Hand-over note: visit to a maker of lacquered furniture boards

They need a six-axis arm on its own stand, with a frame gripper that lifts boards by their long edges. Two people do this now, and finger marks on the lacquer cost them rejects. Nothing may touch the faces.

- Boards are 1,700 mm long, 18 mm thick or less, and 495 to 505 mm wide. They lie on bearers with 60 mm free beneath.
- There are two parallel lanes, 900 mm between centres. One lift is 12 kg in all: one board from either lane, or two of 6 kg.
- The line midway between the lanes is up to 1.6 m from the middle of the machine. Boards lie 400 to 1,000 mm above the floor. They go down flat, or leaning up to 60 degrees in racks closer in.
- Placing: within 3 mm.
- Pace: four lifts a minute, two shifts.
- Floor space for the stand is 1.2 m square, on concrete. Their truck carries 650 kg, and the machine, without its control cabinet, must travel in one piece.
- If power or air fails, the arm must stay put and the board must not drop. After a shutdown of up to a year it must still know its position.
- The hall has fine sanding dust. No cables or hoses may hang along the arm where boards could catch them.
- They own other tools, so the tool face must be ISO 9409-1-40-4-M6.
- The site has 400 V three-phase and air at 6 bar.

We expect to sell 150 a year. Works cost without the cabinet should stay under 35,000 euros.

We mill, turn, weld and assemble in house. Within reach are foundries for sand and die casting, forges, extruders, gear cutters, sheet-metal and tube shops, moulders, printers, platers, electronics assemblers and the usual drive and pneumatics suppliers.

---

**A light board that hangs far out**

Twelve kilograms is little, but a single board hangs 450 mm to one side of the last axis. That is 12 x 9.81 x 0.45 = 53 Nm before the frame moves. The frame will weigh about 25 kg, twice its load, so I size the wrist for the frame and not for a catalogue payload.

The board lies 453 mm below the wrist centre. With the shoulder 1,035 mm above the floor, an upper link of 900 mm and a forearm of 795 mm set 150 mm above the elbow, the arm stretches 1,709 mm from the shoulder, which itself stands 150 mm in front of the first axis. The highest boards put the wrist 418 mm above the shoulder, and there, with the forearm level and the frame straight down, it still reaches 1,804 mm.

**Gripping edges without touching faces**

Each lane gets two tongs, 1,520 mm apart. A cylinder for each edge would need eight, and the stronger one would push the board off centre. One 40 mm cylinder working both jaws of a scissor needs four and centres the board, so I take the scissor.

At 6 bar the cylinder pulls 630 N. The linkage would give about 260 N on each edge of the widest board; I count on 205 N after friction. Two tongs press four places: 4 x 205 x 0.4 = 328 N of friction against 118 N of weight, with 0.4 assumed for polyurethane on lacquer. The jaws open to 526 mm, about 10 mm beside the widest board, and shut to 486 mm. A toe lies under the board in case the grip fails, and its tip stays less than 50 mm below the underside, also with thinner boards.

**A frame the shoulder can carry**

The H is welded from aluminium box section with 1.5 mm walls, 125 x 70 and 110 x 60 mm. Its four beams weigh 7.1 kg. In steel they would weigh nearly 14 kg more, which at 1.7 m adds about 230 Nm to axis 2. Carbon-fibre tube would be lighter still, but the cost aim decides for section that is sawn, drilled and welded. Jaws and links are laser-cut aluminium with reamed holes.

**Wrist motors behind the elbow**

Motors in the wrist would save two long shafts. Three gearmotors of 3 kg, moved 0.85 m forward, add 75 Nm to axis 2; the saved shafts give back about 47. Axis 2 has no room for the other 28, so the motors sit at the rear of the arm housing, where they also balance the forearm a little.

The middle of the forearm must stay open for the tool's air hose and cable, 5.8 mm each. That sets the nest: a fixed guard tube of 18 mm bore, an inner shaft of 22 mm bore, and an outer shaft of 33 mm bore. Spur pairs drive the shafts from beside the axis. In the fork, further spur pairs and bevel sets turn axes 5 and 6. The spur teeth are plain, with some backlash, which 3 mm of placing allows and which costs less than sprung gears.

**What each axis needs and has**

| Axis | To hold, Nm (estimate) | Rated / peak, Nm | Drive |
|---|---|---|---|
| 1 | none on a level stand | 980 / 2,450 | 4.4 kW, 120:1 |
| 2 | 1,595 | 1,600 / 3,600 | 4.4 kW, 145:1 |
| 3 | 535 | 600 / 1,500 | 1.6 kW, 145:1 |
| 4 | 110 | 130 / 230 | 0.6 kW, 100:1 |
| 5 | 110 | 140 / 230 | 0.6 kW, 96:1 |
| 6 | 54 | 80 / 135 | 0.6 kW, 100:1 |

Axis 1 only has to speed up the arm. With an estimated 280 kg m² at full stretch, 980 Nm gives 3.5 rad/s², so 175°/s takes 0.9 s.

Axes 1 to 3 use bought cycloidal reducers whose own bearings carry the arm. That of axis 1 allows 2,450 Nm of tilt, and 4,900 at a stop; I estimate 1,850 and 3,850. The tilt ratings of the other two are still to be confirmed with the supplier. The elbow's nine M10 screws carry the torque by friction: 9 x 32 kN x 0.12 x 0.048 m = 1,660 Nm, above the 1,500 peak. At the same stress reducer 2's screws miss its 3,600 peak: twelve M12 at 45 mm hold 2,980 Nm, twelve M8 at 111 mm 3,200. Both joints need pins, not modelled yet. At the tool flange, a back-to-back bearing pair sees an estimated 7.3 kN on each bearing, against about 11 kN static.

**Iron below, aluminium above**

At 150 a year a sand-casting pattern pays and a die-casting tool does not. Base, turret frame and lower arm are ductile iron, for stiffness near the floor. Arm housing, forearm tube and fork are cast aluminium, because iron would weigh 2.6 times as much there. Hollow shapes mean cores, draft and milled seats. Small precise pieces such as the gear lid and the nose cap are milled from plate. Most gears are case hardened; the two spur wheels with broached splines are hardened on their teeth only.

**Lines inside the arm**

The harness rises through a 54 mm tube in axis 1, lies as a flat rolling loop round axis 2, climbs inside the lower arm and crosses the elbow through a 33 mm tube. Tool lines coil behind the forearm for the turns of axis 4 and lie in a flat spiral behind the gripper for axis 6. Hoses to the cylinders run inside the beams.

**A stand that is bolted down**

The column is steel tube, 450 x 16 mm, between welded plates. Filling it with concrete would damp it, but adds about 166 kg and breaks the truck's limit. The machine's weight resists tipping with 514 x 9.81 x 0.423 = 2,130 Nm, less than the 3,850 of a hard stop. Each of the four pads therefore takes two M16 floor anchors. Studs and nuts between pads and foot plate level the stand.

**Building and service**

Pedestal first, then turret with reducer 1 and base, motors 1 and 2, and the lower arm. The upper arm and wrist are built on the bench and bolted on whole. Harness, covers and gripper follow. Gear rooms have screw plugs for oil or grease. A button at the rear panel releases each brake by hand, and the backup battery comes out from the front of that panel.

**Check against the brief**

- 12 kg, or two of 6: met by estimate in the brief's area. The 1.6 m limit takes 37 x 9.81 x 0.26 = 94 Nm off axis 2, leaving 1,501 of 1,600 on estimated masses. At full stretch that axis is at its rating, and a few poses ask up to 4 % more. Before release the parts must be weighed, those poses barred, and a stronger drive fitted if 1,600 is passed.
- Board sizes, lanes, bearers: met; 526 mm open for 505, less than 50 mm needed of 60 below. Faces: untouched unless the grip slips onto the toes; the 0.4 is to be tested.
- Reach: met, 1,804 mm at the worst height, for 1,600.
- Leaning 60 degrees: the joint ranges allow it (axis 5 at 30 degrees, forearm level); the paths at the racks are to be tested. A beam would meet the forearm at 95 degrees of axis 5, so that axis is held within 90. Its end can also strike the elbow as axis 6 turns (992 mm against 795); the cabinet must bar that.
- Placing within 3 mm: to be tested. Wrist backlash leaves an estimated 1.5 mm at the tongs.
- Four lifts a minute, two shifts: to be tested. With this frame on, the wrist is held to 90°/s, so a half turn takes 2 s. Life over two shifts is still to be calculated.
- Floor space: met, 1,055 mm across of 1,200. Mass: met by estimate, 514 kg of 650. Travel in one piece: lifting points must still be drawn.
- Power or air failure: motor brakes, toes and check valves (these aren't in the model yet) answer it; to be tested.
- A year's shutdown: met by calculation, 17 Ah / 1 mA = 17,000 h against 8,760, if the rated board draws no more.
- Dust: sealed joints and covers; to be tested. Lines: none hang along the arm. Short leads show at the two turret motors, and a short run behind the gripper plate.
- Tool face: screw circle, threads, centring bore and pin are met. The outside is missed: 63 mm, where the standard has 50, so a tool that centres on the outside won't fit. Before release the flange must be turned down to 50 mm, which leaves the seal behind it less covered against dust. Supplies: air is met, as the grip is worked out at 6 bar; the motor connector is rated for 500 V, but motors and drives are to be confirmed for 400 V.
- Cost: not costed; due before release, against 35,000 euros. Sawn and welded frames, sand castings, plain spur gears and bought drives serve it. The moulds for two covers and the beam caps work against it until several years' pieces have paid for them.

Other weak spots: the end dampers of axes 2 and 3 are for a slow overrun only, and a crash at full speed bends the stop pin of axis 1. So that no one is struck by an arm that runs past its stops, the cabinet needs, before release, safety-rated limits of position and speed, fed by a measurement board in the arm that is rated likewise, to brake these three axes before their ends; the braking angles are to be measured, and will cost some speed or travel there. The model still has the 63 mm flange, and still lacks these limits and the rated board. The stand's first resonance is estimated at 27 Hz against the 25 I want, and is to be tested.

design.py (build123d, millimetres) builds the pieces and their assembly, and ends with product, the parts list, where each made piece names the folder of its shop programs. Part 1 of 5:

FILE: design.py
"""Six-axis industrial arm on a welded pedestal, carrying an H-frame with four scissor tongs."""

import math
from bisect import bisect
from functools import cache
from itertools import accumulate
from typing import NamedTuple

from build123d import *


# ---------------------------------------------------------------- patterns, holes and screws

def polar(radius, angle, about=(0, 0)):
    return about[0] + radius * math.cos(math.radians(angle)), about[1] + radius * math.sin(math.radians(angle))


def pitch_circle(d, count, start=0):
    return [polar(d / 2, start + 360 * k / count) for k in range(count)]


def corners(x, y, about=(0, 0)):
    return [(about[0] + i * x, about[1] + j * y) for i, j in ((1, 1), (-1, 1), (-1, -1), (1, -1))]


def spun(spots, angles):
    return [polar(math.hypot(x, y), math.degrees(math.atan2(y, x)) + a) for a in angles for x, y in spots]


def top(z):
    return Plane.XY.offset(z)


def under(z):
    return Plane((0, 0, z), (1, 0, 0), (0, 0, -1))


def right(x):
    return Plane.YZ.offset(x)


def left(x):
    return Plane((x, 0, 0), (0, -1, 0), (-1, 0, 0))


def flipped(spots):
    """The same spots, for a face that looks down."""
    return [(x, -y) for x, y in spots]


CENTRE = [(0, 0)]
LEAD_IN = 0.5
PITCH = {3: 0.5, 4: 0.7, 5: 0.8, 6: 1.0, 8: 1.25, 10: 1.5, 12: 1.75, 16: 2.0, 20: 2.5}
CLEARANCE = {3: 3.4, 4: 4.5, 5: 5.5, 6: 6.6, 8: 9, 10: 11, 12: 13.5, 16: 17.5, 20: 22}
COUNTERBORE = {4: 8, 5: 10, 6: 11, 8: 15, 10: 18}
CAP_HEAD = {3: (5.5, 2.5), 4: (7, 3), 5: (8.5, 4), 6: (10, 5), 8: (13, 6), 10: (16, 8), 12: (18, 10)}  # ISO 4762: across, key
SHOULDER_SCREW = {16: (12, 18, 24, 11, 8)}  # ISO 7379: thread and its length, head across and high, key
BUTTON_HEAD = {4: (7.6, 2.2, 2.5), 5: (9.5, 2.75, 3), 6: (10.5, 3.3, 4), 8: (14, 4.4, 5)}  # ISO 7380: across, high, key


class Holes(NamedTuple):
    """Holes that go down from a face. kind: drill, tap, flat (counterbore), pocket, ream and bore (H7, with a lead-in), or sink (the cone at the mouth of a hole of d)."""
    face: Plane
    spots: list
    d: float
    depth: float
    kind: str = "drill"
    pitch: float = 0  # of a fine thread

    def within(self, place):
        """As seen from a piece that stands at that place."""
        return self._replace(face=Plane(place.inverse() * self.face.location))

    def out_of(self, place):
        """As seen from the link in which their frame stands at that place."""
        return self._replace(face=Plane(place * self.face.location))


class Bolts(NamedTuple):
    """A ring or row of screws. Their heads bear on the seat, and grip is the way from there to the tapped face."""
    seat: Plane
    spots: list
    d: int
    length: int
    grip: float
    standard: str = "ISO4762"

    def out_of(self, place):
        return self._replace(seat=Plane(place * self.seat.location))

    def within(self, place):
        return self.out_of(place.inverse())

    def clear(self, start=0, end=None):
        return Holes(self.seat.offset(-start), self.spots, CLEARANCE[self.d], (end or self.grip) - start)

    def sunk(self, depth):
        return Holes(self.seat.offset(depth), self.spots, COUNTERBORE[self.d], depth, "flat")

    def tapped(self, depth=None):
        return Holes(self.seat.offset(-self.grip), self.spots, self.d, depth or math.ceil(self.length - self.grip + 1.5 * PITCH[self.d]), "tap")

    def places(self, frame):
        return [frame * self.seat.location * Pos(*spot) for spot in self.spots]


def steps(z, *lengths):
    """A stepped outline (diameter, z) from z on; each step is its diameter and the z at which it ends."""
    ends = [z, *(end for _, end in lengths)]
    return [point for (d, _), a, b in zip(lengths, ends, ends[1:]) for point in ((d, a), (d, b))]


class Round(NamedTuple):
    """The section of a turned piece: its outside and its inside, both with z rising."""
    outside: list
    inside: list = ()

    def points(self, edge=LEAD_IN):
        """(radius, z) all round, with the square outer edges chamfered."""
        inside = self.inside or [(0, self.outside[0][1]), (0, self.outside[-1][1])]
        ring, out = [(d / 2, z) for d, z in [*self.outside, *inside[::-1]]], []
        for (r0, z0), (r, z), (r1, z1) in zip(ring[-1:] + ring, ring, ring[1:] + ring[:1]):
            before, after = math.hypot(r - r0, z - z0), math.hypot(r1 - r, z1 - z)
            if r and edge and min(before, after) >= 3 * edge and (r - r0) * (z1 - z) - (z - z0) * (r1 - r) > 0.999 * before * after:
                out += [(r + (r0 - r) * edge / before, z + (z0 - z) * edge / before), (r + (r1 - r) * edge / after, z + (z1 - z) * edge / after)]
            else:
                out.append((r, z))
        return out


class Key(NamedTuple):
    """A parallel key, DIN 6885, in a shaft of that diameter."""
    shaft: float
    w: float
    h: float
    length: float
    sunk: float

    @property
    def floor(self):
        return self.shaft / 2 - self.sunk

    @property
    def way(self):
        return self.floor + self.h + 0.2


class Gear(NamedTuple):
    module: float
    teeth: int
    z0: float
    z1: float
    backlash: float = 0.05  # off each tooth

    @property
    def radius(self):
        return self.module * self.teeth / 2

    @property
    def tip_d(self):
        return self.module * (self.teeth + 2)


class Spline(NamedTuple):
    """Involute teeth on a shaft. They stay under its next whole diameter, and a hub is broached to fit their flanks."""
    module: float
    teeth: int
    play: float = 0.01  # off each tooth

    @property
    def d(self):
        return self.module * (self.teeth + 2)

    @property
    def tip_d(self):
        return self.d - 0.2

    @property
    def relief_d(self):
        return self.module * (self.teeth - 2.5) - 0.1

    @property
    def hub_d(self):
        return self.module * (self.teeth - 1.75)

    def along(self, z0, z1):
        return Gear(self.module, self.teeth, z0, z1, self.play)


class Bearing(NamedTuple):
    """With tapered rollers, w is the assembled width, and cone and cup are the widths of the two rings (ISO 355)."""
    name: str
    bore: float
    d: float
    w: float
    cone: float = 0
    cup: float = 0

    @property
    def journal(self):
        """The shaft's seat: m5 under a preloaded pair of ball bearings, and k5 under the others."""
        return self.bore + (0.02 if "angular" in self.name else 0.01)

    @property
    def seat(self):
        """The housing's seat: M7 round the plain ball bearings, and P7 round the others."""
        return self.d - (0.01 if self.name.startswith("ball") else 0.03)


class Clip(NamedTuple):
    """A lined clip round the harness. It is screwed into the face at its place, and its ring lies along y."""
    place: Location
    bore: float
    high: float
    thread: int

    @property
    def stud(self):
        return 1.5 * self.thread

    def tapped(self):
        return Holes(Plane(self.place), CENTRE, self.thread, math.ceil(self.stud + 1.5 * PITCH[self.thread]), "tap")


class Plug(NamedTuple):
    """A screw plug, DIN 908; its sealing ring counts to its head."""
    d: int
    pitch: float
    length: float
    head: float
    high: float
    key: float

    def tapped(self, face, spots, depth):
        return Holes(face, spots, self.d, depth, "tap", self.pitch)


class Motor(NamedTuple):
    side: float
    length: float
    flange: float
    pilot: float
    bolt_circle: float
    screw: int
    shoulder: float
    shaft_end: float
    key: Key
    socket: float
    stator_bore: float
    stator_d: float


class Reducer(NamedTuple):
    """z runs from the output face toward the motor."""
    output_d: float
    race_d: float
    bore: float
    case_z: float
    case_d: float
    flange_d: float
    flange_z0: float
    flange_z1: float
    pilot_d: float
    pilot_z: float
    body_d: float
    length: float
    input_d: float
    input_z: float
    nose: tuple = ()  # a narrower step of the case at its output end: diameter, and the z at which it ends


# ---------------------------------------------------------------- axes

PEDESTAL_H = 590
SHOULDER_H, SHOULDER_OUT = 445, 150
LOWER_ARM, ELBOW_UP = 900, 150
FOREARM, HAND = 795, 85
AXIS_1_POSE, LEAN = 90, 4.6
DRAFT = 1.0
ADJUSTED, LAPPED = 0.07, 0.01  # off each tooth of the spur gears whose centres are set at assembly, and of the bevels
HOB_RUN_OUT = 11
SLIP, PILOT_PLAY = 0.03, 0.08  # off a shaft that slides into a bore, and off a pilot where one of the two is milled
UNDERSIZE = {6: 5.97, 10: 9.96, 12: 11.96}  # reamers for the holes that hold a hardened pin
PIN_HEADS = {6: (SLIP, 1, 1), 10: (SLIP, 1.6, 2), 12: (0.02, 4, 3)}  # of a locating pin: off its diameter, the land of a diamond, and the tapered tip

BASE = Pos(0, 0, PEDESTAL_H)  # base and frame: z up, the arm reaches toward -y
LOWER = BASE * Pos(0, -SHOULDER_OUT, SHOULDER_H) * Rot(LEAN, 0, 0)  # on axis 2, z along the lower arm
UPPER = LOWER * Pos(0, 0, LOWER_ARM + ELBOW_UP) * Rot(90, 0, 0)  # on axis 4 above axis 3: z forward, y up
WRIST = UPPER * Pos(0, 0, FOREARM)
TOOL = WRIST * Pos(0, 0, HAND)

# ---------------------------------------------------------------- bought units

MOTOR_135 = Motor(135, 274, 14, 110, 145, 8, 10, 55.5, Key(24, 8, 7, 36, 4), 50, 62, 108)
MOTOR_90 = Motor(90, 217, 12, 80, 100, 6, 6, 29.5, Key(19, 6, 6, 20, 3.5), 27, 41.5, 72)
MOTOR_60 = Motor(60, 150, 8, 50, 70, 5, 3, 20, Key(10, 3, 3, 12, 1.8), 18, 37, 53)
MOTOR_PILOT_H, SOCKET_H, SOCKET_L, RATING_PLATE = 3, 12, 26, (84, 22, 1)
GEARHEAD_D, GEARHEAD_L, GEARHEAD_PILOT, GEARHEAD_SIDE, GEARHEAD_FLANGE = 56, 55, 50, 60, 8
GEARHEAD_RATIOS, GEARHEAD_PILOT_H = {4: 25, 5: 20, 6: 10}, 5
GEARHEAD_SHOULDER, GEARHEAD_SHAFT_END, GEARHEAD_KEY = 10, 39.5, Key(16, 5, 5, 25, 3)
GEARHEAD_SCREWS = Bolts(top(GEARHEAD_FLANGE), pitch_circle(70, 4, 45), 5, 16, GEARHEAD_FLANGE)
REDUCER_1 = Reducer(176, 160, 62, 5, 199, 250, 19, 35, 199, 47, 186, 88, 100, 99)
REDUCER_2 = Reducer(176, 150, 60, 4, 202, 238, 16, 36, 202, 48, 190, 80, 76, 80)
REDUCER_3 = Reducer(120, 114, 40, 6, 168, 192, 55, 67, 162, 74, 162, 74, 72, 78, ((142, 38),))
RATIO_1, RATIO_2, RATIO_3 = 36.75, 145, 59
O_RING, LIP_SQUEEZE, SEAL_PRESS, GROMMET_PRESS, SHIM = 2, 0.5, 0.2, 0.6, 0.5
GROMMET_OVERSIZE = 1.07  # of a sealing grommet to its hole
TUBE_BEARING = Bearing("angular contact bearing 7916, 80x110x16", 80, 110, 16)
OUTER_BEARING = Bearing("ball bearing 6808-2RS, 40x52x7", 40, 52, 7)
INNER_BEARING = Bearing("ball bearing 6806-2RS, 30x42x7", 30, 42, 7)
PINION_BEARING = Bearing("tapered roller bearing 30203, 17x40x13.25, paired back to back", 17, 40, 13.25, 12, 11)
TILT_BEARING = Bearing("angular contact bearing 7812, 60x78x10", 60, 78, 10)
CROSS_BEARING = Bearing("tapered roller bearing 32904, 20x37x12, paired back to back", 20, 37, 12, 12, 9)
FLANGE_BEARING = Bearing("angular contact bearing 7908, 40x62x12", 40, 62, 12)
TUBE_SEAL = Bearing("shaft seal 90x110x9 NBR", 90, 110, 9)
SMALL_SEAL = Bearing("shaft seal 45x58x7 NBR", 45, 58, 7)
TILT_SEAL = Bearing("shaft seal 60x72x7 NBR", 60, 72, 7)
NOSE_SEAL = Bearing("shaft seal 45x62x7 NBR", 45, 62, 7)
TAIL_SEAL = Bearing("shaft seal 25x32x4 NBR", 25, 32, 4)
TUBE_1_SEAL = Bearing("shaft seal 60x75x8 NBR", 60, 75, 8)
TUBE_3_SEAL = Bearing("shaft seal 38x48x4 NBR", 38, 48, 4)
END_WASHER = {5: (24, 2, 12), 6: (25, 2, 16), 8: (35, 2.5, 20)}  # across, thick, and the length of its screw
SHIMS = {  # bore, outside, and what each is ground to set
    "Tube": (80, 90, "preload"), "Tilt": (60, 66, "preload and mesh"), "Flange": (25, 35, "preload"),
    "Pinion": (17, 24, "mounting distance"), "Cross": (20, 26, "mounting distance"), "Crown": (20, 26, "mounting distance"), "Nose": (40, 46, "mounting distance")}
KEEP_WASHER, EARTH_LUG = (15, 1.2), (4.3, 9, 2)
WAVE_SPRING, WAVE_SPRING_T, WAVE_SPRING_H, WAVE_SPRING_PRESS = (36, 41), 0.5, 1.5, 0.2
WAVE_SPRING_WAVES, WAVE_SPRING_FREE = 4, 2.7
OIL_PLUG, GREASE_PLUG = Plug(12, 1.5, 11, 17, 4, 6), Plug(8, 1, 8, 12, 4, 4)

# ---------------------------------------------------------------- pedestal

DIAGONALS = (45, 135, 225, 315)
COLUMN_D, COLUMN_WALL = 450, 16
TOP_PLATE_D, TOP_PLATE_T = 600, 20  # it is faced after welding
FOOT_PLATE_Z, FOOT_PLATE_T, FOOT_PLATE_HOLE = 50, 15, 380
FOOT_REACH, FOOT_TIP_W, FOOT_TIP_R, FOOT_WAIST, FOOT_WAIST_R = 634, 150, 20, 278, 300
COLUMN_Z0, COLUMN_Z1 = FOOT_PLATE_Z + FOOT_PLATE_T, PEDESTAL_H - TOP_PLATE_T
GUSSET_T, GUSSET_L, GUSSET_H, GUSSET_FLAT, GUSSET_TOE = 15, 407, 182, 35, 35
BRACE_L, BRACE_H, BRACE_TOE = 70, 85, 12
PAD_R, PAD_L, PAD_W, PAD_T, PAD_CORNER, ANCHORS_APART = 600, 80, 256, 20, 38, 212
STUD_R, STUD_APART, STUD_D, STUD_L, NUT_H = 598, 98, 20, 85, 10
STUD_SPOTS = [(STUD_R, -STUD_APART / 2), (STUD_R, STUD_APART / 2)]
STUD_HOLES = Holes(top(FOOT_PLATE_T), spun(STUD_SPOTS, DIAGONALS), CLEARANCE[STUD_D], FOOT_PLATE_T)
PAD_THREADS = Holes(top(PAD_T), [(x - PAD_R, y) for x, y in STUD_SPOTS], STUD_D, PAD_T, "tap")
ANCHOR_HOLES = Holes(top(PAD_T), [(0, side * ANCHORS_APART / 2) for side in (-1, 1)], CLEARANCE[16], PAD_T)  # for M16 floor anchors, open from above beside the foot plate

# ---------------------------------------------------------------- base

FEET = (60, 180, 300)
DRUM_R, DRUM_H, DRUM_WALL, DRUM_SHOULDER, BASE_TOP = 200, 128, 16, 36, 136
PLINTH_R, PLINTH_H = 206, 24
BASE_FOOT_R, BASE_FOOT_W, BASE_RIB_T, BASE_RIB_TOE, BASE_RIB_TOP = 276, 124, 14, 246, 176
BASE_CEILING = 112
DUCT_X, DUCT_W, DUCT_H, DUCT_SLOPE = 280, 240, 192, [(197, 112), (232, 196)]
DUCT_ROOM_W, DUCT_FLOOR, DUCT_LOW, DUCT_HIGH, DUCT_STEP = 190, 26, 104, 176, (210, 241)
STOP_LUG_X, STOP_LUG_W, STOP_LUG_H = 150, 28, 180
BASE_MARK_AT, BASE_MARK_PAD, BASE_MARK_Z = (25, -176), (30, 28), 126
BASE_MARK_SCREW = Bolts(top(BASE_MARK_Z), [BASE_MARK_AT], 6, 8, 0, "ISO7380")
AXIS_1 = Pos(0, 0, 133)
BASE_WASHER_T = 3
BASE_BOLTS = Bolts(top(PLINTH_H + BASE_WASHER_T), spun([(244, -25), (244, 25)], FEET), 16, 45, PLINTH_H + BASE_WASHER_T, "ISO4017")
GUIDE_SPOTS, GUIDE_PIN = spun([(244, 0)], FEET[::2]), (12, 28)  # one pin is round and the other a diamond
TOOLING_SPOTS, TOOLING_D, SPOT_FACE = spun([(262, 0)], FEET), 9, 2  # holes by which the casting is screwed to the mill
OUTPUT_1_SCREWS = Bolts(under(114), pitch_circle(142, 9), 12, 40, 19)
BOX_X, BOX_W, BOX_Z0, BOX_Z1, BOX_BOSS = 362, 236, 18, 186, 26
BOX_WALL, BOX_ROOF = 9, 16  # the roof is thicker, to reach under the panel's bend
GASKET_T, GASKET_INSET, LIMITER = 2.5, 1.5, (8.4, 16, 1.6)  # washers in the gaskets' holes stop the squeeze at 36 %
BOX_FOOT_X = DUCT_X + LIMITER[2]
BOX_H = BOX_X - LIMITER[2] - BOX_FOOT_X
PANEL_T, PANEL_W, PANEL_Z0, HOOD_Z, HOOD_L, HOOD_BEND = 4, 232, 19.5, 178, 30, 115
PANEL_X = BOX_X + PANEL_T
PANEL_SCREWS = Bolts(right(PANEL_X), corners(104, 50, (0, 88)), 8, 100, PANEL_X - DUCT_X)
BOX_HOLES = Holes(top(BOX_H), PANEL_SCREWS.spots, CLEARANCE[PANEL_SCREWS.d], BOX_H)
BASE_EARTH = Bolts(right(DUCT_X + EARTH_LUG[2]), [(-102, 88)], 4, 6, EARTH_LUG[2])
HARNESS_Z, BASE_CLIP_X = 60, 110
BASE_CLIP = Clip(Pos(BASE_CLIP_X, 0, BASE_CEILING) * Rot(180, 0, 90), 50, BASE_CEILING - HARNESS_Z, 8)
BASE_HOLES = {
    "tooling": [Holes(under(0), flipped(TOOLING_SPOTS), TOOLING_D, PLINTH_H + SPOT_FACE)],
    "under": [Holes(under(BASE_CEILING), CENTRE, 164, 2, "pocket")],
    "top": [Holes(top(BASE_TOP), CENTRE, REDUCER_1.output_d, BASE_TOP - AXIS_1.position.Z, "bore"), Holes(top(PLINTH_H + SPOT_FACE), BASE_BOLTS.spots, 32, SPOT_FACE, "pocket")],
    "jig": [OUTPUT_1_SCREWS.clear(), Holes(under(0), flipped(GUIDE_SPOTS), GUIDE_PIN[0], 16, "ream"), BASE_BOLTS.clear(BASE_WASHER_T), PANEL_SCREWS.tapped(),
            BASE_EARTH.tapped(), BASE_CLIP.tapped(), BASE_MARK_SCREW.tapped()],
}
BASE_CABLE_HOLE = 70
TOP_PLATE_HOLES = [BASE_BOLTS.tapped(TOP_PLATE_T), Holes(top(0), GUIDE_SPOTS, UNDERSIZE[GUIDE_PIN[0]], GUIDE_PIN[1] / 2, "ream")]

# connector panel, in its own plane: x across, y up
PANEL = right(BOX_X).location
POWER_SOCKET, POWER_CUTOUT, POWER_FLANGE = (-62, 75), (36, 58), (46, 82)
POWER_SCREWS = Bolts(top(PANEL_T + 4), corners(16, 35, POWER_SOCKET), 4, 8, 4)
SIGNAL_SOCKET, TOOL_SOCKET, AIR_INLET = (-14, 104), (-14, 70), (-14, 44)
SIGNAL_D, SMALL_SOCKET_D, PANEL_SOCKET_L = 20, 14, 32
BOARD_T, STANDOFF_L, STANDOFF_D = 1.6, 10, 4.2
BRAKE_BOARD, BRAKE_BOARD_AT, BRAKE_BOARD_SPOTS = (90, 28), (-46, 133), corners(41, 10)
BUTTON_D, BUTTON_DEPTH, BUTTON_SPOTS = 12, 20, [(-55 + 22 * k, 158) for k in range(6)]
MEASURE_BOARD, MEASURE_BOARD_AT, MEASURE_BOARD_SPOTS = (84, 70), (49, 103), corners(37.5, 30.5)
BRAKE_PLUGS, RESOLVER_PLUGS, SIGNAL_PLUG, BATTERY_PLUG = [(x, -6) for x in (-28, -3, 25)], [(x, -24) for x in (-22, 0, 22)], (-16, 27), (20, 27)
BOARD_Z = PANEL_T - STANDOFF_L - BOARD_T
STANDOFF_SPOTS = [(at[0] + x, at[1] + y) for at, spots in ((BRAKE_BOARD_AT, BRAKE_BOARD_SPOTS), (MEASURE_BOARD_AT, MEASURE_BOARD_SPOTS)) for x, y in spots]
BOARD_SCREWS = Bolts(under(BOARD_Z), flipped(STANDOFF_SPOTS), 3, 8, BOARD_T)
BATTERY, BATTERY_AT, BATTERY_FLANGE, BATTERY_CUTOUT = (69, 35, 66), (49, 47), (92, 42, 4), (70, 36)  # two D cells side by side; it comes out from the front
BATTERY_SCREWS = Bolts(top(PANEL_T + BATTERY_FLANGE[2]), [(BATTERY_AT[0] + x, BATTERY_AT[1]) for x in (-41, 41)], 4, 8, BATTERY_FLANGE[2])
PANEL_EARTH = Bolts(under(-EARTH_LUG[2]), flipped([(-92, 104)]), 4, 6, EARTH_LUG[2])
PANEL_HOLES = [
    PANEL_SCREWS.within(PANEL).clear(0, PANEL_T), Holes(top(PANEL_T), [SIGNAL_SOCKET], SIGNAL_D, PANEL_T), Holes(top(PANEL_T), [TOOL_SOCKET, AIR_INLET], SMALL_SOCKET_D, PANEL_T),
    Holes(top(PANEL_T), BUTTON_SPOTS, BUTTON_D, PANEL_T)]
PANEL_WINDOWS = [(POWER_SOCKET, POWER_CUTOUT), (BATTERY_AT, BATTERY_CUTOUT)]
PANEL_DRILLED = [Holes(top(PANEL_T), STANDOFF_SPOTS, STANDOFF_D, PANEL_T), POWER_SCREWS.tapped(PANEL_T), BATTERY_SCREWS.tapped(PANEL_T), PANEL_EARTH.tapped(PANEL_T)]


def spot_faces(face, spots, d, depth):
    return [Holes(face.offset(depth), spots, d, depth, "flat")] * bool(depth)


def oil_port(place, reach, spot):
    """A tapped hole that runs on to a gear room; the seat of its plug is sunk by spot."""
    face = Plane(place)
    return [*spot_faces(face, CENTRE, 20, spot), OIL_PLUG.tapped(face, CENTRE, OIL_PLUG.length + 3), Holes(face, CENTRE, OIL_PLUG.d - OIL_PLUG.pitch, reach)]


def grease_ports(face, spots, wall, spot=0, seat=15):
    """Holes tapped through a wall; on a cast face the plugs' seats are sunk by spot."""
    return [*spot_faces(face, spots, seat, spot), GREASE_PLUG.tapped(face, spots, wall)]


# ---------------------------------------------------------------- frame; outlines are (y, z), either side of the parting at x = 0

SKIRT_R, SKIRT_Z0, DOME_R, DOME_Z = 145, AXIS_1.position.Z + REDUCER_1.flange_z1, 105, 290
CHAMBER_1_D, CHAMBER_1_TOP, TOWER_FLOOR = 192, 276, 296
SHOULDER = (-SHOULDER_OUT, SHOULDER_H)
RING_R, RING_X0, RING_X1 = 127, -84, 6
ARM_FACE_X, SHROUD_D, SHROUD_WALL = -147, 228, 4.5
AXIS_2 = Pos(-92, *SHOULDER) * Plane.YZ.location
CHAMBER_2_D, CHAMBER_2_X = 194, -10
CREST, CREST_X = [(-196, 550), (-104, 550), (-122, 591), (-178, 591)], -82
TOWER, TOWER_X0, TOWER_X1 = [(-72, 255), (42, 255), (42, 442), (-72, 442)], -72, 70
TOWER_ROOM, TOWER_ROOM_X = [(-52, TOWER_FLOOR), (27, TOWER_FLOOR), (27, 420), (-52, 420)], -60
STOP_BLOCK, STOP_BLOCK_X = [(-157, 282), (8, 282), (8, 368), (-60, 377), (-134, 340)], -125
STOP_BLOCK_ROOM, STOP_BLOCK_ROOM_X = [(-136, 298), (-3, 298), (-3, 356), (-50, 358), (-78, 372), (-122, 336)], -117
CHIN_ROOM, CHIN_ROOM_X = [(-131, 246), (-106, 246), (-106, 326), (-194, 326), (-182, 298), (-131, 296)], (-44, 26)
CHIN_Y = -151
CHIN, CHIN_X = [(-269, 407), (-202, 284), (CHIN_Y, 280), (CHIN_Y, 214), (-100, 214), (-60, 300), (-100, 407)], -56
CHEEK_ROOT, CHEEK_TIP, CHEEK_X = [(CHIN_Y, 214), (-60, 214), (-60, 384), (-252, 384), (-202, 284), (CHIN_Y, 280)], [(-138, 236), (-64, 236), (-64, 296), (-176, 296), (-170, 288), (-138, 283)], 62
STOP_SEAT, STOP_SEAT_X = [(CHIN_Y, 211), (-100, 211), (-100, 278), (CHIN_Y, 278)], 60
STOP_BOSS, STOP_BOSS_X = [(-205, 232), (-140, 232), (-140, 294), (-205, 294)], 50
KNOB_AT, KNOB_D = (-204, 304), 24
MOTOR_1_PAD, MOTOR_1_PAD_X, MOTOR_1_Z = [(30, 262), (150, 250), (190, 262), (190, 309), (30, 309)], 70, 306
MOTOR_1_SEAT_Y = 46
PINION_BOSS_R, PINION_BOSS_Z = 46, 214
MOTOR_2_X, MOTOR_2_PAD = 10, 140
FILLER_Z, FILLER_D, FILLER_X = 250, 34, 158
LEVEL_AT, DRAIN_ANGLE, DRAIN_Z = (136, 272), 105, 202  # the oil stands up to the level plug, over three quarters of the teeth
OIL_PORTS = [
    right(FILLER_X).location * Pos(0, FILLER_Z), right(MOTOR_1_PAD_X - 1).location * Pos(*LEVEL_AT), Rot(0, 0, DRAIN_ANGLE) * right(SKIRT_R - 4).location * Pos(0, DRAIN_Z)]
SKIRT_KNOB_AT, SKIRT_KNOB_D, SKIRT_KNOB_X = (-66, 212), 22, -136
SKIRT_SCREWS = Bolts(under(SKIRT_Z0), flipped([(-130, 35), (130, 35)]), 8, 10, 0)
MARK_PAD, MARK_PAD_X = [(-22, 226), (22, 226), (22, 274), (-22, 274)], -153
MARK_PAD_SCREWS = Bolts(left(MARK_PAD_X), [(0, 239), (0, 261)], 5, 8, 0, "ISO7380")
PINION_1, CENTRE_GEAR_1 = Gear(2.5, 22, -56, -30), Gear(2.5, 72, 119, 139)
MOTOR_1_Y = PINION_1.radius + CENTRE_GEAR_1.radius
MOTOR_1 = Pos(0, MOTOR_1_Y, MOTOR_1_Z) * Rot(0, 0, -90)
MOTOR_2 = Pos(MOTOR_2_X, *SHOULDER) * Plane.YZ.location
CASE_1_SCREWS = Bolts(under(REDUCER_1.flange_z0), pitch_circle(233, 12, 15), 10, 35, REDUCER_1.flange_z1 - REDUCER_1.flange_z0)
SHROUD_FOOT = 12
CASE_2_SCREWS = Bolts(under(REDUCER_2.flange_z0), pitch_circle(222, 12, 15), 8, 35, REDUCER_2.flange_z1 - REDUCER_2.flange_z0)
SHROUD_SCREWS = Bolts(under(REDUCER_2.flange_z0 - SHROUD_FOOT), pitch_circle(210, 4, 30), 4, 20, SHROUD_FOOT)
MOTOR_135_SCREWS = Bolts(top(MOTOR_135.flange), pitch_circle(MOTOR_135.bolt_circle, 4, 45), MOTOR_135.screw, 25, MOTOR_135.flange)
GEAR_1_SPIGOT, GEAR_1_WEB = TUBE_1_SEAL.d, 113
GEAR_1_SCREWS = Bolts(top(GEAR_1_WEB), pitch_circle(87, 6), 6, 25, GEAR_1_WEB - REDUCER_1.input_z)
TUBE_1_D, TUBE_1_BORE = TUBE_1_SEAL.bore, 54
TUBE_1_MOUTH = (64, 50, 36)  # a cored cone in the tower's wall keeps the harness off any edge over the tube: across at its foot and its top, and high
PRESS = 0.08
CABLE_COVER_X, CABLE_COVER_T, CABLE_CAP_X, CABLE_CAP_D, CABLE_CAP_AT = 94, 3, 136, 84, (-14, 374)
CABLE_COVER_SPOTS = [(-62, 318), (-62, 418), (16, 431), (33.5, 318)]
CABLE_COVER = [(-70, 294), (41, 294), (41, 440), (-70, 440)]
CABLE_COVER_SCREWS = Bolts(right(TOWER_X1 + 6), CABLE_COVER_SPOTS, 4, 16, 6)
CABLE_GLAND_AT, CABLE_GLAND_D, CABLE_GLAND_X = (-14, 316), 28, 112
GROMMET_D, MAIN_LEADS = 30, {True: (5, 12), False: (-7, 6)}  # a main motor's power and resolver cable: where each lies in the grommet, and its diameter
MOTOR_1_OUTLET, MOTOR_2_OUTLET = (28, -10), (-14, 393)
STOP_PIN_D, STOP_PIN_Y, STOP_PIN_Z0 = 34, -170, 142
STOP_PIN_Z1, STOP_PIVOT_Z, STOP_PIVOT_D, STOP_PIVOT_L, STOP_SWING = 274, 258, 16, 60, 25
STOP_TIP_D, STOP_TIP_Z = 26, STOP_PIN_Z0 + 44 - STOP_PIVOT_Z  # under the buffer sleeve
STOP_PIN = Round(steps(STOP_PIN_Z0 - STOP_PIVOT_Z, (STOP_TIP_D, STOP_TIP_Z), (STOP_PIN_D, STOP_PIN_Z1 - STOP_PIVOT_Z)))
STOP_PIN_HOLE = Holes(Plane.XZ.offset(STOP_PIN_D / 2), CENTRE, STOP_PIVOT_D + 0.1, STOP_PIN_D)
STOP_FACE = Plane((0, STOP_BOSS[0][0] + 1, STOP_PIVOT_Z), (1, 0, 0), (0, -1, 0))
STOP_SLOT_Z0, STOP_SLOT_Z1 = STOP_BOSS[0][1], STOP_PIN_Z1 + 7  # the pin's swing ends at the slot's mouth, and the pivot is held on both sides of it
STOP_SLOT = STOP_PIN_D / math.cos(math.radians(STOP_SWING)) + 2 * (STOP_PIVOT_Z - STOP_SLOT_Z0) * math.tan(math.radians(STOP_SWING)), STOP_PIN_D + 1, 10.5
MARK_PIN_AT, MARK_PIN_Z = (-68, -SHOULDER_OUT), CREST[2][1] - SPOT_FACE
FRAME_TOOLING = [CASE_1_SCREWS.spots[k] for k in (0, 1, 4, 5)]  # four tap holes run through, to screw the casting to the mill
GREASE_2 = grease_ports(right(RING_X1 - 1), [polar(85, angle, SHOULDER) for angle in (90, 180)], RING_X1 - 1 - CHAMBER_2_X, 1)
FRAME_HOLES = {
    "under": [
        Holes(under(SKIRT_Z0), CENTRE, REDUCER_1.pilot_d, REDUCER_1.pilot_z - REDUCER_1.flange_z1 + 1, "bore"), CASE_1_SCREWS.out_of(AXIS_1).tapped(), SKIRT_SCREWS.tapped(),
        Holes(under(CHAMBER_1_TOP), CENTRE, 70, 1, "pocket"), Holes(under(CHAMBER_1_TOP + 1), CENTRE, TUBE_1_D, TOWER_FLOOR - CHAMBER_1_TOP, "bore")],
    "tooling": [Holes(top(DOME_Z), FRAME_TOOLING, 8.5, 104)],
    "top": [
        Holes(top(MOTOR_1_Z), [(0, MOTOR_1_Y)], MOTOR_135.pilot, MOTOR_PILOT_H + 1, "bore"), Holes(top(MOTOR_1_Z - MOTOR_PILOT_H - 1), [(0, MOTOR_1_Y)], 68, 62, "pocket"),
        MOTOR_135_SCREWS.out_of(MOTOR_1).tapped()],
    "crest": [Holes(top(CREST[2][1]), [MARK_PIN_AT], 18, SPOT_FACE, "flat"), Holes(top(MARK_PIN_Z), [MARK_PIN_AT], 10, 13, "tap")],
    "left": [
        Holes(left(RING_X0 - 1), [(SHOULDER_OUT, SHOULDER_H)], REDUCER_2.flange_d + 1, AXIS_2.position.X + REDUCER_2.flange_z1 - RING_X0 + 1, "pocket"),
        Holes(under(REDUCER_2.flange_z1), CENTRE, REDUCER_2.pilot_d, REDUCER_2.pilot_z - REDUCER_2.flange_z1 + 1, "bore").out_of(AXIS_2), CASE_2_SCREWS.out_of(AXIS_2).tapped()],
    "right": [
        Holes(right(MOTOR_2_X), [SHOULDER], MOTOR_135.pilot, MOTOR_PILOT_H + 1, "bore"), Holes(right(MOTOR_2_X - MOTOR_PILOT_H - 1), [SHOULDER], 68, MOTOR_2_X - CHAMBER_2_X, "pocket"),
        MOTOR_135_SCREWS.out_of(MOTOR_2).tapped(), CABLE_COVER_SCREWS.tapped(), *GREASE_2, *oil_port(OIL_PORTS[0], 66, 0), *oil_port(OIL_PORTS[1], 48, 1)],
    "drain": oil_port(OIL_PORTS[2], 48, 1),
    "jig": [Holes(STOP_FACE.offset(-STOP_PIVOT_L), CENTRE, SHOULDER_SCREW[STOP_PIVOT_D][0], 16, "tap"), Holes(top(TOWER[2][1]), [MOTOR_1_OUTLET], GROMMET_D, 24), MARK_PAD_SCREWS.tapped()],
    "front": [*spot_faces(STOP_FACE, CENTRE, 26, 1), Holes(STOP_FACE, CENTRE, STOP_PIN_HOLE.d, STOP_PIVOT_L, "flat"), Holes(STOP_FACE, CENTRE, STOP_PIN_HOLE.d, LEAD_IN, "sink")],
}
SHROUD_END = ARM_FACE_X + 1 - AXIS_2.position.X
SHROUD = Round(steps(SHROUD_END, (SHROUD_D, REDUCER_2.flange_z0)), steps(SHROUD_END, (SHROUD_D - 2 * SHROUD_WALL, REDUCER_2.flange_z0 - SHROUD_FOOT), (REDUCER_2.case_d + 0.2, REDUCER_2.flange_z0)))
SHROUD_POCKETS = Holes(top(REDUCER_2.flange_z0), CASE_2_SCREWS.spots, COUNTERBORE[CASE_2_SCREWS.d], CASE_2_SCREWS.d + 0.5, "pocket")  # over the heads of the reducer's screws
SHROUD_WINDOW, SHROUD_WINDOW_ANGLE, SHROUD_WINDOW_Z = (72, 27), -60, -14
RIBBON_PITCH, RIBBON_EDGE, RIBBON_LINES = 7, 7.5, 7  # the harness lies flat in the shroud
RIBBON_OUT, RIBBON_IN = SHROUD_D / 2 - SHROUD_WALL - 4, 62.5
COMB_FOOT, COMB_EYE = 1.6, (-16, -2)
COMB_SCREW = Bolts(top(COMB_FOOT), [COMB_EYE], 4, 8, COMB_FOOT, "ISO7380")
COMB_LEAD = math.degrees(math.atan2(COMB_EYE[0], RIBBON_OUT + COMB_EYE[1]))
SHROUD_COMB_ANGLES, ARM_COMB_ANGLE, LOOP_ANGLE = (-150, -300), 54, -372  # about axis 2, from +y; in the shroud, those of the combs' screws
SHROUD_COMBS = [Rot(0, 0, angle - COMB_LEAD - SHROUD_WINDOW_ANGLE) * Pos(RIBBON_OUT, 0, SHROUD_SCREWS.seat.origin.Z) * Rot(180, 0, -90) for angle in SHROUD_COMB_ANGLES]
SHROUD_COMB_THREADS = [COMB_SCREW.out_of(place).tapped() for place in SHROUD_COMBS]
TUBE_1_COLLAR = CHAMBER_1_TOP + 1 - AXIS_1.position.Z
CABLE_TUBE_1 = Round(steps(2, (TUBE_1_D, TUBE_1_COLLAR - 3), (66, TUBE_1_COLLAR), (TUBE_1_D + PRESS, TUBE_1_COLLAR + 18)), steps(2, (TUBE_1_BORE, TUBE_1_COLLAR + 18)))
PINION_1_BLANK = Round(steps(PINION_1.z0, (PINION_1.tip_d, PINION_1.z1), (40, -MOTOR_135.shoulder)), steps(PINION_1.z0, (MOTOR_135.key.shaft, -MOTOR_135.shoulder)))
CENTRE_GEAR_1_BLANK = Round(
    steps(REDUCER_1.input_z, (120, CENTRE_GEAR_1.z0), (CENTRE_GEAR_1.tip_d, CENTRE_GEAR_1.z1)),
    steps(REDUCER_1.input_z, (GEAR_1_SPIGOT, GEAR_1_WEB), (104, CENTRE_GEAR_1.z0 + 8), (152, CENTRE_GEAR_1.z1)))

# ---------------------------------------------------------------- lower arm

ARM_PARTING = -172
ARM_ROWS = [  # z, half width, outer x, inner x
    (-84, 86, -190, -149), (10, 90, -200, -149), (60, 90, -226, -149), (120, 86, -226, -149), (185, 81, -226, -146), (245, 77, -226, -104),
    (450, 68, -227, -108), (690, 62, -229, -113), (755, 62, -229, -142), (800, 63, -227, -149), (850, 63, -206, -149), (896, 62, -184, -149), (958, 60, -182, -149)]
ARM_ROOM_ROWS = [
    (30, 56, -204, -158), (70, 72, -216, -158), (120, 76, -217, -158), (190, 71, -217, -156), (250, 67, -217, -114), (450, 59, -218, -117),
    (685, 53, -220, -122), (750, 52, -220, -151), (790, 46, -217, -158), (830, 24, -211, -158), (865, 20, -209, -158), (918, 20, -209, -158)]
SPINE_ROWS = [(760, 44, -226, -160), (830, 35, -223, -160), (890, 30, -218, -160), (930, 30, -217, -160)]
ROOT_DISC_R, ROOT_DISC_X, ROOT_BOSS_R, ROOT_BOSS_X = 103, -182, 67, -215
HUB_R, HUB_BORE, HUB_SPIGOT, HUB_OPENING, HUB_SEAT_X = 58, 44, 4, 112, -163
HEAD_DISC_R, HEAD_DISC_X, HEAD_HOLE = 67, -185, 40
ARM_SLOT, ARM_SLOT_Z = (96, 30), 80
LUG_W, LUG_DAMPER = 56, 26
ROOT_LUG, HEAD_LUG = (127, 230, -92), (735, 812, -106)  # from z, to z, inner x
DAMPER_L, DAMPER_W, DAMPER_PITCH = 60, 34, 34
DAMPER_SPOTS = [(-112, 160), (-123, 782)]  # x, z
ARM_BOSS_ZS, ARM_BOSS_D, ARM_BOSS_X = (208, 409, 632), 28, -238
INNER_BOSSES, INNER_BOSS_D = [(409, -103), (571, -107)], 32
MARK_PLATE_Z, MARK_PLATE_W, MARK_PLATE_Y = 270, 56, -81
MARK_FACE = Plane(Pos(ARM_PARTING, MARK_PLATE_Y, MARK_PLATE_Z) * Rot(0, 0, DRAFT) * Plane.XZ.location)
MARK_PLATE_SCREW, MARK_PLATE_HOLE = Bolts(MARK_FACE, [(8, -2)], 6, 8, 0, "ISO7380"), Holes(MARK_FACE, [(21, 9)], 5, 6)
ARM_PAD_Z, ARM_PAD_D, ARM_PAD_X = 168, 30, -231
AXIS_3_X = -150
AXIS_3_IN_ARM = Pos(AXIS_3_X, 0, LOWER_ARM) * Plane.YZ.location
AXIS_2_IN_ARM = Pos(AXIS_2.position.X, 0, 0) * Plane.YZ.location
OUTPUT_2_SCREWS = Bolts(left(HUB_SEAT_X), pitch_circle(90, 12), 12, 90, AXIS_2.position.X - HUB_SEAT_X)
OUTPUT_3_R, ELBOW_DOWEL = 48, (10, 24)
HEAD_RECESS = REDUCER_3.output_d + 0.2  # it only leads the reducer's output in; the two pins locate it
OUTPUT_3_SCREWS = Bolts(left(-176), [polar(OUTPUT_3_R, a, (0, LOWER_ARM)) for a in range(-30, 211, 30)], 10, 45, 26)
OUTPUT_3_DOWELS = [polar(OUTPUT_3_R, a, (0, LOWER_ARM)) for a in (232, 308)]
HUB_CAP_T, HUB_CAP_D = 3, 133
HUB_CAP_WALL = 8  # behind and round the cap's seat
HUB_CAP_SCREWS = Bolts(left(ROOT_BOSS_X - HUB_CAP_T), pitch_circle(123, 4, 45), 4, 10, HUB_CAP_T, "ISO7380")
DAMPER_SEATS = [
    Pos(ARM_PARTING, side * LUG_W / 2, z) * Rot(0, 0, -side * DRAFT) * Plane((x - ARM_PARTING, 0, 0), (0, 0, 1), (0, side, 0)).location
    for x, z in DAMPER_SPOTS for side in (-1, 1)]
DAMPER_SCREWS = Bolts(top(5), [(-DAMPER_PITCH / 2, 0), (DAMPER_PITCH / 2, 0)], 5, 12, 5)
ARM_COMB = right(ARM_FACE_X).location * Rot(0, 0, ARM_COMB_ANGLE) * Pos(RIBBON_IN, 0, 0) * Rot(0, 0, 90)
ARM_HOLES = {
    "inner": [Holes(right(ARM_FACE_X), [(0, LOWER_ARM)], HEAD_RECESS, ARM_FACE_X - AXIS_3_X, "bore")],
    "outer": [
        Holes(left(ROOT_BOSS_X - 14), CENTRE, HUB_CAP_D + 3, 14, "pocket"), Holes(left(ROOT_BOSS_X), CENTRE, HUB_OPENING, HUB_SEAT_X - ROOT_BOSS_X, "pocket"),
        OUTPUT_3_SCREWS.sunk(40)],
    "jig": [
        OUTPUT_2_SCREWS.clear(), OUTPUT_3_SCREWS.clear(), HUB_CAP_SCREWS.tapped(), Holes(left(ARM_BOSS_X), [(0, z) for z in ARM_BOSS_ZS], 8, 12, "tap"),
        *(DAMPER_SCREWS.out_of(seat).tapped() for seat in DAMPER_SEATS), COMB_SCREW.out_of(ARM_COMB).tapped(), MARK_PLATE_SCREW.tapped(), MARK_PLATE_HOLE,
        Holes(right(AXIS_3_X), OUTPUT_3_DOWELS, UNDERSIZE[ELBOW_DOWEL[0]], ELBOW_DOWEL[1] / 2, "ream")],
}

# ---------------------------------------------------------------- arm housing, in the frame UPPER

AXIS_3 = Plane((AXIS_3_X, -ELBOW_UP, 0), (0, 0, -1), (1, 0, 0)).location  # x to the rear, y up
CASE_Z, CASE_FLANGE, NOSE_Z = 82, 18, 262

CASE = [(-93, -52), (-67, -52), (-20, -94), (80, -94), (162, -25), (150, 102), (-93, 102)]
CASE_RADII = [6, 10, 30, 40, 30, 36, 36]
CASE_ROWS = [(92, -90, 141, -88, 97, (3, 2.3)), (120, -87, 130, -85, 90, (2.6, 2.3)), (152, -78, 98, -77, 78, 2.2), (195, -71, 74, -71, 71, 2), (NOSE_Z, -67, 67, -67, 67, 2)]
ELBOW_X0, ELBOW_X1, ELBOW_RIM = AXIS_3_X + REDUCER_3.flange_z0, -40, 18
ELBOW_TOP, ELBOW_BOTTOM, ELBOW_REAR, ELBOW_REAR_INNER = 96, -112, 158, 116  # from axis 3
GUSSET_ROWS = [(CASE_Z, -112), (112, -72), (160, 20), (196, 92)]  # z, lower edge from axis 3
HOUSING_BORE, CHAMBER_4_D, CHAMBER_4_Z = 100, 152, 118
REAR_BEARING_Z, FRONT_BEARING_Z = 120, 236
PINION_3, CENTRE_GEAR_3 = Gear(2, 22, -30, -16), Gear(2, 54, 81, 93)
MOTOR_3_OFF, MOTOR_3_Z = PINION_3.radius + CENTRE_GEAR_3.radius, ELBOW_X1 - AXIS_3_X
MOTOR_3 = AXIS_3 * Pos(MOTOR_3_OFF, 0, MOTOR_3_Z) * Rot(0, 0, 90)
CHAMBER_3_D, CHAMBER_3_Z, TUBE_3_D, TUBE_3_BORE = 120, 96, TUBE_3_SEAL.bore, 33
FLANGE_3_ROOM = 200  # the reducer's flange is sunk in the housing
CASE_3_SPOTS = [spot for spot in pitch_circle(180, 24, 7.5)[2:-2] if spot[1] < ELBOW_TOP - 10]  # none lies over the pinion's room, or at the housing's upper edge
CASE_3_SCREWS = Bolts(under(REDUCER_3.flange_z0), flipped(CASE_3_SPOTS), 6, 25, REDUCER_3.flange_z1 - REDUCER_3.flange_z0)
MOTOR_90_SCREWS = Bolts(top(MOTOR_90.flange), pitch_circle(MOTOR_90.bolt_circle, 4, 45), MOTOR_90.screw, 20, MOTOR_90.flange)
GEAR_3_SPIGOT, GEAR_3_WEB = TUBE_3_SEAL.d, REDUCER_3.input_z + 12
GEAR_3_SCREWS = Bolts(top(GEAR_3_WEB), pitch_circle(60, 6), 4, 20, GEAR_3_WEB - REDUCER_3.input_z)
CABLE_TUBE_3 = Round(steps(2, (TUBE_3_D, CHAMBER_3_Z - 2), (44, CHAMBER_3_Z), (TUBE_3_D + PRESS, MOTOR_3_Z - 1)), steps(2, (TUBE_3_BORE, MOTOR_3_Z - 1)))
PINION_3_BLANK = Round(steps(PINION_3.z0, (PINION_3.tip_d, PINION_3.z1), (32, -MOTOR_90.shoulder)), steps(PINION_3.z0, (MOTOR_90.key.shaft, -MOTOR_90.shoulder)))
CENTRE_GEAR_3_BLANK = Round(steps(REDUCER_3.input_z, (76, CENTRE_GEAR_3.z0), (CENTRE_GEAR_3.tip_d, CENTRE_GEAR_3.z1)), steps(REDUCER_3.input_z, (GEAR_3_SPIGOT, GEAR_3_WEB), (86, CENTRE_GEAR_3.z1)))
AXIS_3_RANGE, OVERRUN = (-180, 75), 3  # the dampers of the lower arm lie flat on the stop block that far beyond each end
ELBOW_STOP_Z0, ELBOW_STOP_TOP, ELBOW_STOP_FRONT = 7, 113, -142


def on_damper(end, along):
    """Seen along axis 3: the point of a damper's face that lies so far along the lower arm, when that has run past an end of its range."""
    side = (1, -1)[end]
    arm = 270 - AXIS_3_RANGE[end] + side * OVERRUN
    return polar(LUG_W / 2 + LUG_DAMPER, arm + 90 * side, polar(along, arm))


ELBOW_STOP = [on_damper(0, 85), (on_damper(0, 116)[0], ELBOW_STOP_TOP), (-108, ELBOW_STOP_TOP), (ELBOW_STOP_FRONT, 84), on_damper(1, 132), on_damper(1, 85), polar(FLANGE_3_ROOM / 2 + 1, 142.5)]
ELBOW_STOP_RADII = [2, 2, 12, 12, 4, 2, 40]
ELBOW_STOP_PAD = (20, ELBOW_TOP - 1)  # from and to, above axis 3
ELBOW_STOP_SCREWS = Bolts(under(ELBOW_STOP_Z0 + 11), flipped([(-94, 80), (-110, 54), (-122, 79)]), 10, 60, REDUCER_3.flange_z0 - ELBOW_STOP_Z0 - 11)
ELBOW_STOP_DOWELS, ELBOW_STOP_REAMER = [(-75, 84), (-128, 41)], 10.1  # each dowel takes the blow at one end of the range; the block slips over both
ELBOW_STOP_HOLES = {
    "foot": [Holes(top(REDUCER_3.flange_z0), ELBOW_STOP_DOWELS, ELBOW_STOP_REAMER, ELBOW_DOWEL[1] / 2 + 1, "ream")], "head": [ELBOW_STOP_SCREWS.sunk(11), ELBOW_STOP_SCREWS.clear()]}
ELBOW_BOSSES, ELBOW_BOSS_D, ELBOW_BOSS_Z = [(-70, -170), (-78, -88)], 26, -152
ELBOW_PORT, ELBOW_BOSS_SCREW = Pos(*ELBOW_BOSSES[0], ELBOW_BOSS_Z + SPOT_FACE) * Rot(180, 0, 0), Bolts(under(ELBOW_BOSS_Z), flipped(ELBOW_BOSSES[1:]), 8, 10, 0, "ISO7380")
GREASE_3 = grease_ports(Plane(AXIS_3).offset(MOTOR_3_Z), [(-42, 24)], MOTOR_3_Z - CHAMBER_3_Z)
LID_Z = 66
BRACKET_Z, BRACKET_FLOOR = 20, 33  # the back of the case of gears 5 and 6, and the floor of their room
PINION_NOSE = 40  # from a gearhead's face to the end of its pinion
PINION_4, WHEEL_4 = Gear(2, 18, -PINION_NOSE, -19, ADJUSTED), Gear(2, 72, 86, 104, ADJUSTED)
WHEEL_5, WHEEL_6 = Gear(2, 40, 45, 60, ADJUSTED), Gear(2, 40, 34, 43, ADJUSTED)
DRIVE_PINIONS = {axis: Gear(2, 22, BRACKET_Z - wheel.z1, BRACKET_Z - wheel.z0, ADJUSTED) for axis, wheel in ((5, WHEEL_5), (6, WHEEL_6))}
MOTOR_4_ANGLE, MOTOR_5_ANGLE, MOTOR_6_ANGLE = 13, 131, 68
WRIST_PAIRS = [(PINION_4, WHEEL_4, MOTOR_4_ANGLE), (DRIVE_PINIONS[5], WHEEL_5, MOTOR_5_ANGLE), (DRIVE_PINIONS[6], WHEEL_6, MOTOR_6_ANGLE)]
MOTOR_4_AT, MOTOR_5_AT, MOTOR_6_AT = (polar(pinion.radius + wheel.radius, angle) for pinion, wheel, angle in WRIST_PAIRS)
GEARHEADS = [Pos(*at, z) * Rot(180, 0, 0) * Rot(0, 0, socket) for at, z, socket in ((MOTOR_4_AT, LID_Z, 180), (MOTOR_5_AT, BRACKET_Z, 90), (MOTOR_6_AT, BRACKET_Z, 90))]
MESH_RING_D, MESH_RING_THROW = 54, 0.2  # each gearhead's pilot sits in an eccentric ring, which moves it to or from its wheel
MESH_RINGS = [Pos(place.position) * Rot(0, 0, angle + 90) * Pos(-MESH_RING_THROW, 0) for place, (_, _, angle) in zip(GEARHEADS, WRIST_PAIRS)]
MESH_RING_SEATS = [Holes(Plane(place * Rot(180, 0, 0)), CENTRE, MESH_RING_D, GEARHEAD_PILOT_H, "bore") for place in MESH_RINGS]
MESH_RING = Round(steps(0, (MESH_RING_D - SLIP, GEARHEAD_PILOT_H)), steps(0, (GEARHEAD_PILOT - 1.5, GEARHEAD_PILOT_H)))
MESH_RING_BORE = Holes(top(GEARHEAD_PILOT_H), [(MESH_RING_THROW, 0)], GEARHEAD_PILOT, GEARHEAD_PILOT_H, "bore")
PINION_WAY = GEARHEAD_PILOT + 1
GEARHEAD_THREADS = [GEARHEAD_SCREWS.out_of(place).tapped(9.5) for place in GEARHEADS]
LID_SCREWS = Bolts(under(LID_Z + 7), flipped([(-81, -40), (-72, 66), (-12, 90), (46, 88), (128, 80), (134, -18), (74, -62), (14, -84)]), 6, 20, CASE_Z - LID_Z - 7)
LID_DOWELS, DOWEL = [(-83, 46), (104, -44)], (6, 16)
BRACKET_SPOTS, BRACKET_DOWELS = [(46, -22), (62, 74), (-24, 85), (-56, -8)], [(-52, 82), (-38, -34)]
BRACKET_SCREWS = Bolts(under(BRACKET_Z), flipped(BRACKET_SPOTS), 5, 55, LID_Z - BRACKET_Z)
GREASE_4 = grease_ports(under(LID_Z + GREASE_PLUG.high), flipped([(-10, -66), (-64, -28)]), CASE_Z - LID_Z - GREASE_PLUG.high, GREASE_PLUG.high)  # the heads lie flush
GREASE_5 = grease_ports(under(BRACKET_Z), flipped([(-20, -30), (24, -26)]), BRACKET_FLOOR - BRACKET_Z)
COVER_WALL, COVER_FOOT, SCALLOP_D = 3, 3.5, 11
REAR_COVER_Z, REAR_HOLE_D, REAR_COLLAR_D = -224, 44, 76
REAR_COVER_FRONT = [(-93, -52), (30, -50), (160, -4), (150, 102), (-93, 102)]
REAR_COVER_BACK = [(-85, -49), (30, -47), (142, -4), (132.5, 97), (-85, 97)]
REAR_COVER_RADII = [8, 80, 14, 36, 30]
REAR_SEAMS = [[(30, 89), (33, 62), (47, 38), (56, 2), (50, -26)], [(43.5, 44), (-17, 44), (-35, 32), (-47, 14), (-47, -18)], [(-30, -28), (-76, -28)]]
SEAM_W, SEAM_DEPTH = 2, 0.7
REAR_COVER_SCREWS = Bolts(under(LID_Z - COVER_FOOT), flipped([(-85, -26), (-85, 24), (98, 94), (148, 34)]), 5, 12, COVER_FOOT)
REAR_SCALLOP_WAYS, MOULD_DRAFT = (180, 180, 90, 0), 0.6
SIDE_COVER_RIM = (ELBOW_X1, -65, 157, -114.5)  # x; front, rear, bottom from axis 3
SIDE_COVER_X, SIDE_COVER_BOTTOM = (4, 186), -113.5
SIDE_COVER_WALLS = [(-50, 3.5, 6.5), (142, -4, -10), (SIDE_COVER_BOTTOM, 4, 29.5)]  # front, rear, bottom: where it starts, its draft, and its curl at the end
SIDE_COVER_TOP, SIDE_COVER_R = 150, 46
SIDE_COVER_SCREWS = Bolts(top(MOTOR_3_Z + COVER_FOOT), [(x, y) for x in (149, -57) for y in (-58, 0, 58)], 5, 12, COVER_FOOT)
COVER_EYE_X, COVER_EYE, COVER_EYE_HOLE = 25, (22, 18, 4.4), 6
COVER_EYE_BORE = Holes(top(COVER_EYE[2] / 2), [(COVER_EYE_X, SIDE_COVER_BOTTOM - ELBOW_UP - COVER_EYE[1] / 2)], COVER_EYE_HOLE, COVER_EYE[2])
COVER_WINDOW = (-20, 28, -78, -22)  # x and z of the cable way between the covers
ELBOW_CLIP = Clip(Plane((ELBOW_X1, -114, -8), (0, -0.4, -1), (1, 0, 0)).location, 24, 41, 5)
HOUSING_HOLES = {
    "rear": [
        Holes(under(CASE_Z), flipped([MOTOR_4_AT]), 46, 31, "pocket"), Holes(under(CHAMBER_4_Z), CENTRE, TUBE_BEARING.seat, REAR_BEARING_Z + TUBE_BEARING.w - CHAMBER_4_Z, "bore"),
        *oil_port(ELBOW_PORT, 66, 8)],
    "jig": [LID_SCREWS.tapped(), Holes(under(CASE_Z), flipped(LID_DOWELS), UNDERSIZE[DOWEL[0]], DOWEL[1] / 2, "ream"), ELBOW_BOSS_SCREW.tapped()],
    "front": [Holes(top(NOSE_Z), CENTRE, TUBE_BEARING.seat, NOSE_Z - FRONT_BEARING_Z, "bore")],
    "left": [holes.out_of(AXIS_3) for holes in (
        Holes(under(REDUCER_3.flange_z0), CENTRE, FLANGE_3_ROOM, CASE_3_SCREWS.grip, "pocket"),
        Holes(under(REDUCER_3.flange_z1), CENTRE, REDUCER_3.pilot_d, REDUCER_3.pilot_z - REDUCER_3.flange_z1 + 1, "bore"),
        Holes(under(REDUCER_3.pilot_z + 1), CENTRE, CHAMBER_3_D, CHAMBER_3_Z - REDUCER_3.pilot_z - 1, "pocket"),
        Holes(under(CHAMBER_3_Z), CENTRE, TUBE_3_D, MOTOR_3_Z - CHAMBER_3_Z, "bore"), CASE_3_SCREWS.tapped(), ELBOW_STOP_SCREWS.tapped(),
        Holes(under(REDUCER_3.flange_z0), flipped(ELBOW_STOP_DOWELS), UNDERSIZE[ELBOW_DOWEL[0]], ELBOW_DOWEL[1] / 2, "ream"))],
    "right": [
        Holes(top(0), CENTRE, MOTOR_90.pilot, MOTOR_PILOT_H + 1, "bore").out_of(MOTOR_3), Holes(top(-MOTOR_PILOT_H - 1), CENTRE, 54, MOTOR_3_Z - MOTOR_PILOT_H - 1 - REDUCER_3.length, "pocket").out_of(MOTOR_3),
        MOTOR_90_SCREWS.out_of(MOTOR_3).tapped(), SIDE_COVER_SCREWS.out_of(AXIS_3).tapped(), ELBOW_CLIP.tapped(), *GREASE_3],
}
LID_HOLES = {
    "front": [
        Holes(top(CASE_Z), CENTRE, SMALL_SEAL.d, SMALL_SEAL.w, "bore"), Holes(top(CASE_Z - SMALL_SEAL.w), CENTRE, 54, CASE_Z - LID_Z - SMALL_SEAL.w, "pocket"),
        Holes(top(CASE_Z), LID_DOWELS, DOWEL[0], CASE_Z - LID_Z, "ream"), LID_SCREWS.clear(-7)],
    "rear": [
        Holes(under(LID_Z), flipped([MOTOR_4_AT]), PINION_WAY, CASE_Z - LID_Z, "pocket"), MESH_RING_SEATS[0], GEARHEAD_THREADS[0],
        Holes(under(LID_Z), flipped(BRACKET_DOWELS), UNDERSIZE[DOWEL[0]], DOWEL[1] / 2, "ream"),
        LID_SCREWS.sunk(7), BRACKET_SCREWS.tapped(), REAR_COVER_SCREWS.tapped(), GREASE_4[0]],
    "jig": GREASE_4[1:],
}
BRACKET_LOBES = [
    ((0, 0), WHEEL_5.tip_d / 2 + 4.5), *((spot, 7) for spot in (
        *BRACKET_SPOTS[:2], polar(35, 45, MOTOR_6_AT), BRACKET_SPOTS[2], BRACKET_DOWELS[0], polar(35, 135, MOTOR_5_AT), polar(35, 225, MOTOR_5_AT), BRACKET_SPOTS[3], BRACKET_DOWELS[1]))]
MOTOR_4_ROOM = GEARHEAD_SIDE + 3
SPRING_FLOOR = BRACKET_FLOOR - INNER_BEARING.w - WAVE_SPRING_H  # the spring keeps the inner shaft forward against the fork, and lets it grow
GUARD_D, GUARD_BORE, GUARD_SEAT, GUARD_Z0, GUARD_Z1 = 20, 18, 20.3, BRACKET_Z - 3, -69  # it lies between its bush and a step in the fork
GUARD_BUSH_D, GUARD_BUSH_HEAD = 26, 32
